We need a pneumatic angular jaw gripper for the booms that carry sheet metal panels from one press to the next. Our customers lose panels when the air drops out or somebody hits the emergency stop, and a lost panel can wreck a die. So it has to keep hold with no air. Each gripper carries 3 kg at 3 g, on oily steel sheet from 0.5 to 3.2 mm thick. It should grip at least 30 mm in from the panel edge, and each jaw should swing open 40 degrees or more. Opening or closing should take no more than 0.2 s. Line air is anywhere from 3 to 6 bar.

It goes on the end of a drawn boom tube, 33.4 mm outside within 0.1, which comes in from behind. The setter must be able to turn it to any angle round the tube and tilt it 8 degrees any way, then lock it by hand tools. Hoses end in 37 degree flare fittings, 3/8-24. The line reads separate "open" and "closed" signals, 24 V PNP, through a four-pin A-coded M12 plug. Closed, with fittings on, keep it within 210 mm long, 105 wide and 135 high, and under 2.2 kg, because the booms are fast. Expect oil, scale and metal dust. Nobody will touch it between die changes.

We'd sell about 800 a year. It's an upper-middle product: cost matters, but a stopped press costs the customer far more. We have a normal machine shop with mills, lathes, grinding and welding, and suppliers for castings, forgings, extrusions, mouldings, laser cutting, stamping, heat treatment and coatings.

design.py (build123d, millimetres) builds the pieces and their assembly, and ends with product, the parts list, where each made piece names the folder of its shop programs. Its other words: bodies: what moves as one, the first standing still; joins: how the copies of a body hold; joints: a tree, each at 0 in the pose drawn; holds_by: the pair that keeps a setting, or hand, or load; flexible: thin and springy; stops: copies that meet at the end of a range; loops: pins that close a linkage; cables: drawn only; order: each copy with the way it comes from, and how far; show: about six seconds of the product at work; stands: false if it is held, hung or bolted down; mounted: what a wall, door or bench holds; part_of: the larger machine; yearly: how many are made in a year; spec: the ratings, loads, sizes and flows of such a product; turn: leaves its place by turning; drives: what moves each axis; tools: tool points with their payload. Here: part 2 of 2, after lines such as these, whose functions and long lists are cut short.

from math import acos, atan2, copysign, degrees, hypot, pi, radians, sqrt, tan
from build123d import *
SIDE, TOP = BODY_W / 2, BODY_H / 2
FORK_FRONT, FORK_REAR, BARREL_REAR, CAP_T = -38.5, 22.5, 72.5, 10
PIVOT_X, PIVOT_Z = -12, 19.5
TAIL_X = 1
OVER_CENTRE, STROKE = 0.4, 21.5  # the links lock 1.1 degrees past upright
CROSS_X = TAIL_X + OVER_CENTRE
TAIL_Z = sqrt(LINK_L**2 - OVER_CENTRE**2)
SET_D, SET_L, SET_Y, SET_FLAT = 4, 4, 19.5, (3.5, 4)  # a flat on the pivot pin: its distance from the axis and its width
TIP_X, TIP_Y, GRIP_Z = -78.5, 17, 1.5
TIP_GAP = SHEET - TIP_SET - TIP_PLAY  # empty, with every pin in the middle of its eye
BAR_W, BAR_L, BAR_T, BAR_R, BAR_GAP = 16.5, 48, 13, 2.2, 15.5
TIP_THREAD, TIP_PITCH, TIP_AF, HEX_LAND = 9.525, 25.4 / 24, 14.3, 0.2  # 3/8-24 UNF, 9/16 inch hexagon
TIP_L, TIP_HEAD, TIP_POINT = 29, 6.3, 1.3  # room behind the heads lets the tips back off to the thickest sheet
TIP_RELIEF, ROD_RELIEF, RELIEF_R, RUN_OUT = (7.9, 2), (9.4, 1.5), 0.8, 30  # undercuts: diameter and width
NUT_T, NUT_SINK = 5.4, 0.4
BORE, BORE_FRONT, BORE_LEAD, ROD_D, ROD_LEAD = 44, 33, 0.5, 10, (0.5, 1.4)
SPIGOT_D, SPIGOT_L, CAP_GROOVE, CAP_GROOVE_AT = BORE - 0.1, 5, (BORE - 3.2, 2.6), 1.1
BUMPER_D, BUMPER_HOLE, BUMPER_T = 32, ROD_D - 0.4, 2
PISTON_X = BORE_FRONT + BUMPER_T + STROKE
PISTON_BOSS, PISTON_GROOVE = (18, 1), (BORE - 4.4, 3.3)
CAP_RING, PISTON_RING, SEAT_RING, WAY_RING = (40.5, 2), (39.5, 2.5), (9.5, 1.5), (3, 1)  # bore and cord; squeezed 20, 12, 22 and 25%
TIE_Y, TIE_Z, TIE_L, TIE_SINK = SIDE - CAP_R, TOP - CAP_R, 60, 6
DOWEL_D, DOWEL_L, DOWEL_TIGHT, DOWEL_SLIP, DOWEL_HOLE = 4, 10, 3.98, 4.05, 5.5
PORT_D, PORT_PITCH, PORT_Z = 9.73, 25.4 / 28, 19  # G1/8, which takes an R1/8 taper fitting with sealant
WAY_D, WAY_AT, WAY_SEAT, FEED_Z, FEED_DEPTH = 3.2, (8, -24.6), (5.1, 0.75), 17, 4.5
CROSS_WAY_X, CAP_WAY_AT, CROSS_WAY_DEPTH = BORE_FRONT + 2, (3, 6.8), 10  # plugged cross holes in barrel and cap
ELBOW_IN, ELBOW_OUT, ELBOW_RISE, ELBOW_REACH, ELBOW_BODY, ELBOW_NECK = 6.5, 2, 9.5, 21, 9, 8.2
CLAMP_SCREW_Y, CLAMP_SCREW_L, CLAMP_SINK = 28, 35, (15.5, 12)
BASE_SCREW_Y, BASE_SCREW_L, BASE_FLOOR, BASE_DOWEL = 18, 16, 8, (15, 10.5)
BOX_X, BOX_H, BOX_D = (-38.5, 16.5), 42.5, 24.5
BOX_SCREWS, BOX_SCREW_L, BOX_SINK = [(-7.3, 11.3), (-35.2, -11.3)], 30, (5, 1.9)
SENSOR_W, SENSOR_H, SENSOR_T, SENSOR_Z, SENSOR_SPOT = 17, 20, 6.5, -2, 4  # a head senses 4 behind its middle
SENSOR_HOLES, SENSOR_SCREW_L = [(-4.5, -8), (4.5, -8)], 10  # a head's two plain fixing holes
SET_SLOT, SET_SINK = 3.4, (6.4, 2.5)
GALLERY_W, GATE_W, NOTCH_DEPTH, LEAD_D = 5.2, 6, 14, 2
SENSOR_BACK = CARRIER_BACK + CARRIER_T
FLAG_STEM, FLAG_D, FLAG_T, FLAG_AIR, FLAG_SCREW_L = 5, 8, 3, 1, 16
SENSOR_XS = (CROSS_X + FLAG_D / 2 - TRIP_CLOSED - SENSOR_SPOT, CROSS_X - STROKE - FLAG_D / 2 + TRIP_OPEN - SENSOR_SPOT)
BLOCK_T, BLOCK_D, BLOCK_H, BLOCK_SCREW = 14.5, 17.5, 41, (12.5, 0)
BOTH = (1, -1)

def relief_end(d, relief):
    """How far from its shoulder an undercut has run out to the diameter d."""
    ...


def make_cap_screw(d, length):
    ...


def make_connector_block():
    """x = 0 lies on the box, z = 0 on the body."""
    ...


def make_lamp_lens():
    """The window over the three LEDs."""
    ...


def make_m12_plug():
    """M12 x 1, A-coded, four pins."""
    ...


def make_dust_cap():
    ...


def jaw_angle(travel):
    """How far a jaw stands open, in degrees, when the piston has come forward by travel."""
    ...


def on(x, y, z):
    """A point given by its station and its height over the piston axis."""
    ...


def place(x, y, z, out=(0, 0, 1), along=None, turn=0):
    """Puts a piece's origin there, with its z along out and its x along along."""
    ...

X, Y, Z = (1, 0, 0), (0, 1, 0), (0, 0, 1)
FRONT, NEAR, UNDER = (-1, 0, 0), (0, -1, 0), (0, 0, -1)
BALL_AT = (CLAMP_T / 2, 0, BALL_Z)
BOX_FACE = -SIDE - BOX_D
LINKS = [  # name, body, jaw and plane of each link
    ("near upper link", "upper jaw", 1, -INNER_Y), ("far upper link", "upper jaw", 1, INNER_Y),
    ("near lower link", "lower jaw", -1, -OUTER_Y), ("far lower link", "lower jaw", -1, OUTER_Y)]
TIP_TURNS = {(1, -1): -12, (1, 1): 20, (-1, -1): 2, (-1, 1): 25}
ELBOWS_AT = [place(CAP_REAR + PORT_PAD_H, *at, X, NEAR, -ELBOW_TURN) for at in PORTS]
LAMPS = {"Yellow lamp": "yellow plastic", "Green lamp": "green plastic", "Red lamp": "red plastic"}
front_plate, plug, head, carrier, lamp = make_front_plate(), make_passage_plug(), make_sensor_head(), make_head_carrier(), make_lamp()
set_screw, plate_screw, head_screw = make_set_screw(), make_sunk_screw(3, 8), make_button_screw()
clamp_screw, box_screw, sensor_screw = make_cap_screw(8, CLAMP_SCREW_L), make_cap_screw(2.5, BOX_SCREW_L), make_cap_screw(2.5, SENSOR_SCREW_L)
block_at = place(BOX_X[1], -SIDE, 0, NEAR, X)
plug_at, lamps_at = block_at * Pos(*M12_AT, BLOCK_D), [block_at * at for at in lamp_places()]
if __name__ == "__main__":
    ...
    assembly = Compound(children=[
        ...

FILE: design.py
        *[place(x, SENSOR_BACK, 0, NEAR, X) * head for x in SENSOR_XS],  # Sensor head
        *[place(x, SENSOR_BACK, 0, NEAR, X) * carrier for x in SENSOR_XS],  # Head carrier
        *[place(x + dx, SENSOR_BACK + SENSOR_T, z, Y) * sensor_screw for x in SENSOR_XS for dx, z in SENSOR_HOLES],  # Sensor screw
        *[place(x, BOX_FACE + SET_SINK[1], 0, NEAR) * head_screw for x in SENSOR_XS],  # Head screw
        block_at * make_connector_block(),  # Connector block-1
        lamps_at[0] * lamp,  # Yellow lamp-1
        lamps_at[1] * lamp,  # Green lamp-1
        lamps_at[2] * lamp,  # Red lamp-1
        block_at * make_lamp_lens(),  # Lamp lens-1
        plug_at * make_m12_plug(),  # M12 plug-1
        plug_at * make_dust_cap(),  # Dust cap-1
        place(BOX_X[1] + BLOCK_T, -SIDE - BLOCK_SCREW[0], BLOCK_SCREW[1], X) * make_cap_screw(5, 20),  # Block screw-1
    ])


def copies(piece, *numbers):
    return [f"{piece}-{n}" for n in numbers]


def ones(*pieces):
    return [f"{piece}-1" for piece in pieces]


def several(count, *pieces):
    return [name for piece in pieces for name in copies(piece, *range(1, count + 1))]


def jaw(side, n, tips):
    pair = (2 * n - 1, 2 * n)
    return [*several(2, f"{side} arm", tips), *ones(f"{side} bar"), *copies("Tail pin", n), *copies("Pivot bush", *pair), *copies("Jam nut", *pair)]


def thread(male, d, pitch, start, end):
    return {"male": male, "d": d, "pitch": pitch, "from": start, "to": end}


def made(name, material, finish, **more):
    return {name: {"folder": name.lower().replace(" ", "_"), "material": material, "finish": finish, **more}}


def put(names, way, travel):
    return {"put": names, "from": way, "travel": travel}


def lead(x, shift):
    """A sensor lead: out of the head's lower edge, through its gate, along the gallery and by the notch into the block."""
    bend, y, z = 3 * LEAD_D, SENSOR_BACK + SENSOR_T / 2, SENSOR_Z - SENSOR_H / 2
    aside = [["frame", on(x + 3 * bend, y + shift, z - bend), X]] if shift else []
    return {"d": LEAD_D, "finish": "black rubber", "through": [
        ["frame", on(x, y, z), UNDER],
        ["frame", on(x + bend, y, z - bend), X],
        *aside,
        ["frame", on(BOX_X[1], y + shift, z - bend), X]]}


def air(elbow_at, chamber):
    """Air from an elbow's flare to one side of the piston."""
    flare = (elbow_at * Pos(ELBOW_REACH - 1, 0, ELBOW_RISE)).position
    return {"of": "air", "bar": 6, "in": [round(v, 1) for v in flare], "out": on(*chamber), "bore": 2.5}


def jaw_steps(side, n, tips):
    """A jaw is welded, set to gauge, reamed, tapped and blackened, then fitted out on the bench."""
    pair, away = (2 * n - 1, 2 * n), (0, 0, 3 - 2 * n)
    return {"group": f"{side.lower()} jaw", "steps": [
        {"put": ones(f"{side} bar")},
        put(several(2, f"{side} arm"), X, 10),
        put(copies("Pivot bush", pair[0]), NEAR, 8),  # pressed flush by a shouldered mandrel, with an anvil between the arms
        put(copies("Pivot bush", pair[1]), Y, 8),
        put(several(2, tips), (0, 0, -away[2]), 30),
        put(copies("Jam nut", *pair), away, 15)]}


def link_steps(n):
    return {"group": f"link {n}", "steps": [{"put": copies("Link", n)}, put(copies("Link bush", 2 * n - 1, 2 * n), Y, 6)]}


ALU, CASE = "aluminium 6061-T6", "case-hardening steel 16MnCr5"
ALLOY = "alloy steel 42CrMo4"  # bought quenched and tempered to 30 HRC
PLATE, WELDABLE = "wear steel 450 HB", "structural steel S355"  # carbon equivalent 0.45 at most in these thicknesses
BLACK, ANODISED = "blackened steel", "#34353a anodised"
SENSOR_SET = "inductive sensor set Ni2-Q6.5-AP6-0.16-FS4.4X3, two heads and connector block, 10-30 V DC, 150 mA"
BAR_THREADS = [thread(False, TIP_THREAD, TIP_PITCH, [0, s * TIP_Y, BAR_T], [0, s * TIP_Y, 0]) for s in BOTH]
TIP_THREADS = [thread(True, TIP_THREAD, TIP_PITCH, [0, 0, TIP_L], [0, 0, TIP_HEAD + relief_end(TIP_THREAD, TIP_RELIEF)])]
PULL = pi / 4 * (BORE**2 - ROD_D**2) / 10  # N for each bar of air pressure; the seals' drag takes 45 N of the total
# The tips set the grip. With the toggle locked they are run up snug on the sheet, which takes up the pins' play; then the jaws are
# opened, and each pair of tips is turned TIP_SET closer. The two jaws together spring 1.75 mm a kN. The phosphated bushes run in MoS2
# paste at a friction of 0.08, and of 0.1 when it is due (in brackets). The tips are set again after running in, and at each change of dies.
#   air          beyond snug   grip    pull to lock   push to free   net pull    net push
#   3 bar        0.8 mm        430 N   280 (310) N    220 (250) N    390 N       410 N
#   4 bar        1.1 mm        610 N   410 (460) N    310 (350) N    530 N       560 N
#   5 or 6 bar   1.4 mm        800 N   580 (640) N    400 (460) N    680, 820 N  720, 870 N
# Pins and bushes go together with the paste; at each change of dies the eyes get MoS2 chain oil through the open cavity.
GRIP = 1200  # N, the most that the jaws see, at 6 bar on too thick a sheet; two pairs of tips share it
JAW_RANGE = [-0.1, round(jaw_angle(STROKE) + 0.1, 1)]  # the jaws dip a little as the links pass upright

product = {
    "name": "Pneumatic sheet metal gripper",
    "yearly": 800,
    "pieces": {
        **made("Fork", ALLOY, BLACK),
        **made("Barrel", ALU, ANODISED),
        **made("Rear cap", ALU, "#d9cfae anodised"),
        **made("Passage plug", "brass C360", "brass"),
        **made("Piston", ALU, "aluminium"),
        **made("Rod", ALLOY, "chrome"),
        **made("Bumper", "rubber NBR", "black rubber"),
        **made("Front plate", PLATE, BLACK),
        **made("Side cover", "mild steel S235", BLACK),
        **made("Far cover", "mild steel S235", BLACK),
        **made("Upper arm", PLATE, BLACK),
        **made("Lower arm", PLATE, BLACK),
        **made("Upper bar", WELDABLE, BLACK, threads=BAR_THREADS),
        **made("Lower bar", WELDABLE, BLACK, threads=BAR_THREADS),
        **made("Tip", CASE, BLACK, threads=TIP_THREADS),
        **made("Flat tip", CASE, BLACK, threads=TIP_THREADS),
        **made("Link", PLATE, BLACK),
        **made("Pivot pin", CASE, "ground steel"),
        **made("Tail pin", CASE, "ground steel"),
        **made("Cross pin", CASE, "ground steel"),
        **made("Spacer roller", "bearing steel 100Cr6", BLACK),
        **made("Guide roller", "bearing steel 100Cr6", "ground steel"),
        **made("Clamp base", ALU, "aluminium"),
        **made("Clamp cap", "aluminium 7075-T6", ANODISED),
        **made("Swivel ball", "steel C45", BLACK),
        **made("Sensor box", ALU, ANODISED),
        **made("Cover strip", "aluminium 5052-H32", "#4c4f55 anodised"),
        **made("Head carrier", ALU, "aluminium"),
        **made("Flag", "free-cutting steel 11SMnPb30", BLACK),
        **made("Link bush", "bearing steel 100Cr6", BLACK),
        **made("Pivot bush", "bearing steel 100Cr6", BLACK, folder="link_bush"),
        "Tie screw": {"bought": f"ISO4762 M5x{TIE_L}", "finish": BLACK},
        "Base screw": {"bought": f"ISO4762 M5x{BASE_SCREW_L}", "finish": BLACK},
        "Clamp screw": {"bought": f"ISO4762 M8x{CLAMP_SCREW_L}", "finish": BLACK},
        "Box screw": {"bought": f"ISO4762 M2.5x{BOX_SCREW_L}", "finish": BLACK},
        "Sensor screw": {"bought": f"ISO4762 M2.5x{SENSOR_SCREW_L}", "finish": BLACK},
        "Block screw": {"bought": "ISO4762 M5x20", "finish": "zinc steel"},
        "Piston screw": {"bought": "ISO10642 M5x16", "finish": BLACK},
        "Flag screw": {"bought": f"ISO10642 M3x{FLAG_SCREW_L}", "finish": BLACK},
        "Plate screw": {"bought": "ISO10642 M3x8", "finish": BLACK},
        "Cover screw": {"bought": "ISO10642 M3x8", "finish": BLACK},
        "Head screw": {"bought": "ISO7380 M3x6", "finish": BLACK},
        "Set screw": {"bought": f"ISO4026 M{SET_D}x{SET_L}", "finish": BLACK},
        "Dowel": {"bought": f"ISO2338 {DOWEL_D}x{DOWEL_L}"},
        "Jam nut": {"bought": "hexagon jam nut 3/8-24 UNF", "material": "steel", "finish": "zinc steel", "grams": 4.4,
                    "threads": [thread(False, TIP_THREAD, TIP_PITCH, [0, 0, 0], [0, 0, NUT_T])]},
        **{name: {"bought": f"ORING {bore}x{cord}", "material": "rubber NBR"} for name, (bore, cord) in (
            ("Cap O-ring", CAP_RING), ("Passage O-ring", WAY_RING), ("Piston seal", PISTON_RING), ("Rod O-ring", SEAT_RING))},
        "Rod seal": {"bought": "rod seal 10 x 18 x 5, polyurethane u-cup", "material": "polyurethane 93 shore a", "finish": "blue", "grams": 0.85},
        "Rod bush": {"bought": "sintered bronze bush 10 x 16 x 10", "material": "sintered bronze SINT-A50, oil-soaked", "finish": "bronze", "grams": 8.1},
        "Rod wiper": {"bought": "rod wiper 10 x 16 x 3/4.5, nitrile lip in a steel case", "material": "rubber NBR", "finish": "black rubber", "grams": 1},
        "Guide ring": {"bought": f"split piston guide ring {BORE} x 2.5 x 1.55, ISO 10766", "material": "PTFE", "finish": "brown plastic", "grams": 1.1,
                       "flexible": True},
        "Elbow": {"bought": "flare elbow R1/8 taper x 3/8-24, brass, with thread sealant", "material": "brass", "finish": "brass", "grams": 17,
                  "threads": [thread(True, PORT_D, PORT_PITCH, [0, 0, ELBOW_OUT], [0, 0, -ELBOW_IN])]},
        "Sensor head": {"bought": SENSOR_SET, "material": "PBT", "finish": "yellow plastic", "grams": 5},
        "Connector block": {"bought": SENSOR_SET, "material": "PBT", "finish": "black plastic", "grams": 15},
        **{name: {"bought": SENSOR_SET, "material": "PC", "finish": finish, "grams": 0.01} for name, finish in LAMPS.items()},
        "Lamp lens": {"bought": SENSOR_SET, "material": "PC", "finish": "clear", "grams": 0.1},
        "M12 plug": {"bought": SENSOR_SET, "material": "brass", "finish": "nickel", "grams": 5},
        "Dust cap": {"bought": "push-on dust cap for M12", "material": "LDPE", "finish": "#e4dcc4 plastic", "grams": 0.4},
    },
    "bodies": {  # the guide and spacer rollers turn freely on their pins, and count to the pins' bodies
        "ball": ["Swivel ball-1"],
        "frame": [
            *ones("Fork", "Barrel", "Rear cap", "Cap O-ring", "Passage O-ring", "Rod wiper", "Rod bush", "Rod seal", "Side cover", "Far cover",
                  "Clamp base", "Clamp cap", "Sensor box", "Cover strip", "Connector block", *LAMPS, "Lamp lens", "M12 plug", "Dust cap", "Block screw"),
            *several(2, "Elbow", "Passage plug", "Pivot pin", "Spacer roller", "Front plate", "Base screw", "Clamp screw", "Box screw",
                     "Sensor head", "Head carrier", "Head screw"),
            *several(4, "Tie screw", "Dowel", "Set screw", "Plate screw", "Cover screw", "Sensor screw")],
        "piston": [*ones("Rod", "Piston", "Piston seal", "Guide ring", "Rod O-ring", "Piston screw", "Bumper", "Cross pin", "Flag", "Flag screw"),
                   *several(2, "Guide roller")],
        "upper jaw": jaw("Upper", 1, "Tip"),
        "lower jaw": jaw("Lower", 2, "Flat tip"),
        **{name: [*copies("Link", n), *copies("Link bush", 2 * n - 1, 2 * n)] for n, (name, *_) in enumerate(LINKS, 1)},
    },
    # Threads: medium threadlocker on all screws but the clamp's, which take 10 N m; the tips have jam nuts.
    # The set screws take 1 N m: on their flats they keep the pivot pins from turning and walking.
    # The jaws are TIG welded, with the bar preheated, in a fixture that pins the eyes and holds the arms on a spacer: a 3 mm fillet on each
    # flank, laid in turn and run round the edges, so that the pulls cancel. Cold, each jaw is set to a gauge, within 0.1 over its tails.
    "joins": [
        *[[arm_copy, "Upper bar-1", "weld"] for arm_copy in several(2, "Upper arm")],
        *[[arm_copy, "Lower bar-1", "weld"] for arm_copy in several(2, "Lower arm")],
        *[[b, a, "press"] for b, a in zip(several(4, "Pivot bush"), several(2, "Upper arm", "Lower arm"))],
        *[[f"Link bush-{n}", f"Link-{(n + 1) // 2}", "press"] for n in range(1, 9)],
        *[[d, "Fork-1", "press"] for d in copies("Dowel", 1, 3, 4)],
        ["Dowel-2", "Barrel-1", "press"],
        *[[part, "Fork-1", "press"] for part in ones("Rod wiper", "Rod bush")],  # sold oversize and drawn as fitted
        ["Passage plug-1", "Barrel-1", "press"],  # with anaerobic sealant
        ["Passage plug-2", "Rear cap-1", "press"],
        ["Bumper-1", "Rod-1", "press"],  # stretched over the rod
        ["Dust cap-1", "M12 plug-1", "press"],  # pushed over the thread by hand
        ["Cover strip-1", "Sensor box-1", "glue"],  # peel-off tape: the strip is lifted to set the heads
        *[[part, "Connector block-1", "glue"] for part in ones(*LAMPS, "Lamp lens", "M12 plug")],  # potted in by the sensor's maker
    ],
    "joints": [
        {"name": "swivel", "type": "ball", "on": "ball", "moves": "frame", "at": on(*BALL_AT), "axis": X,
         "range": {"tilt": [-10, 10], "lean": [-10, 10], "turn": [-180, 180]}, "holds_by": ["Swivel ball-1", "Clamp cap-1"]},
        {"name": "piston", "type": "slide", "on": "frame", "moves": "piston", "at": on(PISTON_X, 0, 0), "axis": FRONT, "range": [0, STROKE]},
        {"name": "upper jaw", "type": "hinge", "on": "frame", "moves": "upper jaw", "at": on(PIVOT_X, 0, PIVOT_Z), "axis": Y, "range": JAW_RANGE},
        {"name": "lower jaw", "type": "hinge", "on": "frame", "moves": "lower jaw", "at": on(PIVOT_X, 0, -PIVOT_Z), "axis": NEAR, "range": JAW_RANGE},
        *[{"name": name, "type": "hinge", "on": body, "moves": name, "at": on(TAIL_X, y, s * TAIL_Z), "axis": Y} for name, body, s, y in LINKS],
    ],
    "loops": [{"between": [name, "piston"], "at": on(CROSS_X, y, 0), "axis": Y} for name, _, _, y in LINKS],
    "stops": [
        {"joint": "piston", "at": 0, "between": ["Piston-1", "Rear cap-1"]},
        {"joint": "piston", "at": STROKE, "between": ["Bumper-1", "Barrel-1"]},
    ],
    "drives": [{"joint": "piston", "by": ["Barrel-1", "Piston-1"], "rated": round(5 * PULL), "peak": round(6 * PULL), "speed": 150}],
    "tools": [{"on": "Tip-1", "at": on(TIP_X, 0, GRIP_Z), "payload_kg": 3}],  # 88 N at 3 g; at a grip of 800 N, friction alone holds 160 N of oiled sheet
    # Air: 3 to 6 bar from the press line's 5/2 valve, which stays put on an emergency stop. Elbow-1 opens, Elbow-2 closes.
    # Supply: 24 V DC (10 to 30 V), 0.35 A at most, from the line's input module to the M12 plug; pin 1 plus, pin 3 0 V.
    # Sensor head-1 (jaws closed): three-core lead to the block, PNP output of 150 mA on pin 4.
    # Sensor head-2 (jaws open): three-core lead to the block, PNP output of 150 mA on pin 2.
    # Each lead is 160 long; what is spare lies in one loop in the gallery, and is left out here
    "cables": [lead(SENSOR_XS[0], 0), lead(SENSOR_XS[1], 3)],
    "order": [
        {"put": ["Fork-1"]},
        put(ones("Rod wiper"), X, 20),
        put(ones("Rod bush", "Dowel"), X, 20),
        put(copies("Dowel", 3, 4), Z, 12),
        jaw_steps("Upper", 1, "Tip"),
        jaw_steps("Lower", 2, "Flat tip"),
        *[link_steps(n) for n in range(1, len(LINKS) + 1)],
        # The toggle is built in the open, in a nest. Rod and links are stacked one by one on a slave pin, and each spacer roller hangs
        # on another; these are spare tail pins, which pass between the cheeks. Cross and pivot pins push them out at the other side.
        {"group": "toggle", "steps": [
            {"put": ["Rod-1"]},
            *[put([f"@link {n}"], (0, copysign(1, y), 0), 20) for n, (*_, y) in enumerate(LINKS, 1)],
            put(["@upper jaw"], Z, 30),
            put(copies("Tail pin", 1), Y, 35),
            put(copies("Spacer roller", 1), Z, 25),
            put(["@lower jaw"], UNDER, 30),
            put(copies("Tail pin", 2), Y, 35),
            put(copies("Spacer roller", 2), UNDER, 25)]},
        put(["@toggle"], FRONT, 105),
        put(ones("Cross pin"), NEAR, 55),
        put(several(2, "Pivot pin"), Y, 55),
        put(copies("Set screw", 1, 2), Z, 10),
        put(copies("Set screw", 3, 4), UNDER, 10),
        put(copies("Guide roller", 1), Y, 15),
        put(copies("Guide roller", 2), NEAR, 15),
        put(ones("Side cover"), NEAR, 10),
        put(copies("Cover screw", 3, 4), NEAR, 12),
        put(ones("Flag"), NEAR, 10),
        put(ones("Flag screw"), NEAR, 25),
        put(ones("Far cover"), Y, 10),
        put(copies("Cover screw", 1, 2), Y, 12),
        put(several(2, "Front plate"), FRONT, 8),
        put(several(4, "Plate screw"), FRONT, 10),
        {"group": "barrel", "steps": [
            {"put": ["Barrel-1"]},
            put(ones("Passage plug"), UNDER, 6),
            put(ones("Rod seal"), FRONT, 10),
            put(copies("Dowel", 2), X, 12)]},
        put(["@barrel"], X, 45),
        put(ones("Bumper"), X, 25),
        {"group": "piston", "steps": [{"put": ["Piston-1"]}, put(ones("Piston seal"), X, 6), put(ones("Guide ring"), FRONT, 6),
                                      put(ones("Rod O-ring"), FRONT, 6)]},
        put(["@piston"], X, 25),
        put(ones("Piston screw"), X, 25),
        put(ones("Passage O-ring"), X, 6),
        {"group": "cap", "steps": [{"put": ["Rear cap-1"]}, put(copies("Passage plug", 2), UNDER, 6), put(ones("Cap O-ring"), FRONT, 10)]},
        put(["@cap"], X, 15),
        put(several(4, "Tie screw"), X, 65),
        put(several(2, "Elbow"), X, 10),
        {"group": "heads", "steps": [{"put": several(2, "Head carrier")}, put(several(2, "Sensor head"), Y, 10), put(several(4, "Sensor screw"), Y, 12)]},
        {"group": "sensor", "steps": [
            {"put": ["Sensor box-1"]},
            put(["@heads"], Y, 25),
            put(several(2, "Head screw"), NEAR, 10),
            put(ones("Connector block", *LAMPS, "Lamp lens", "M12 plug"), X, 10),
            put(ones("Block screw"), X, 25)]},
        put(["@sensor"], NEAR, 20),
        put(several(2, "Box screw"), NEAR, 35),
        put(ones("Cover strip"), NEAR, 5),
        put(ones("Dust cap"), NEAR, 12),
        put(ones("Clamp base"), Z, 10),
        put(several(2, "Base screw"), Z, 45),
        put(ones("Swivel ball"), Z, 30),
        put(ones("Clamp cap"), Z, 30),
        put(several(2, "Clamp screw"), Z, 50),
    ],
    "show": [
        {"move": {"piston": STROKE}, "seconds": 1},
        {"move": {"piston": 0}, "seconds": 1},
        {"move": {"swivel.turn": 20, "swivel.tilt": 8}, "seconds": 1},  # set by hand with the clamp screws eased
        {"move": {"piston": STROKE}, "seconds": 0.8},
        {"move": {"piston": 0}, "seconds": 0.8},
        {"move": {"swivel.turn": 0, "swivel.tilt": 0}, "seconds": 1},
    ],
    "stands": False,
    "mounted": ["Swivel ball-1"],
    "part_of": "press transfer tooling",
    "spec": {
        "size": [186, 91, 120.5],
        "grams": 1950,
        "volts": 24,
        "mates": [["Rear cap-1", "G1/8"]],
        "work": [{"drive": "piston", "by": "fluid", "out": "upper jaw", "travel": 46, "rated": round(5 * PULL)}],
        "loads": [{"in": "Barrel-1", "bar": 6},
                  *[{"on": name, "newtons": GRIP / 2, "way": [0, 0, s], "at": on(TIP_X, y * TIP_Y, GRIP_Z + s * TIP_GAP / 2)}
                    for name, (s, y) in zip(several(2, "Tip", "Flat tip"), TIP_TURNS)]],
        "flows": [air(ELBOWS_AT[0], (BARREL_REAR - SPIGOT_L - PISTON_BOSS[1] / 2, 0, FEED_Z)), air(ELBOWS_AT[1], (CROSS_WAY_X, WAY_AT[0], -BUMPER_D / 2))],
    },
}
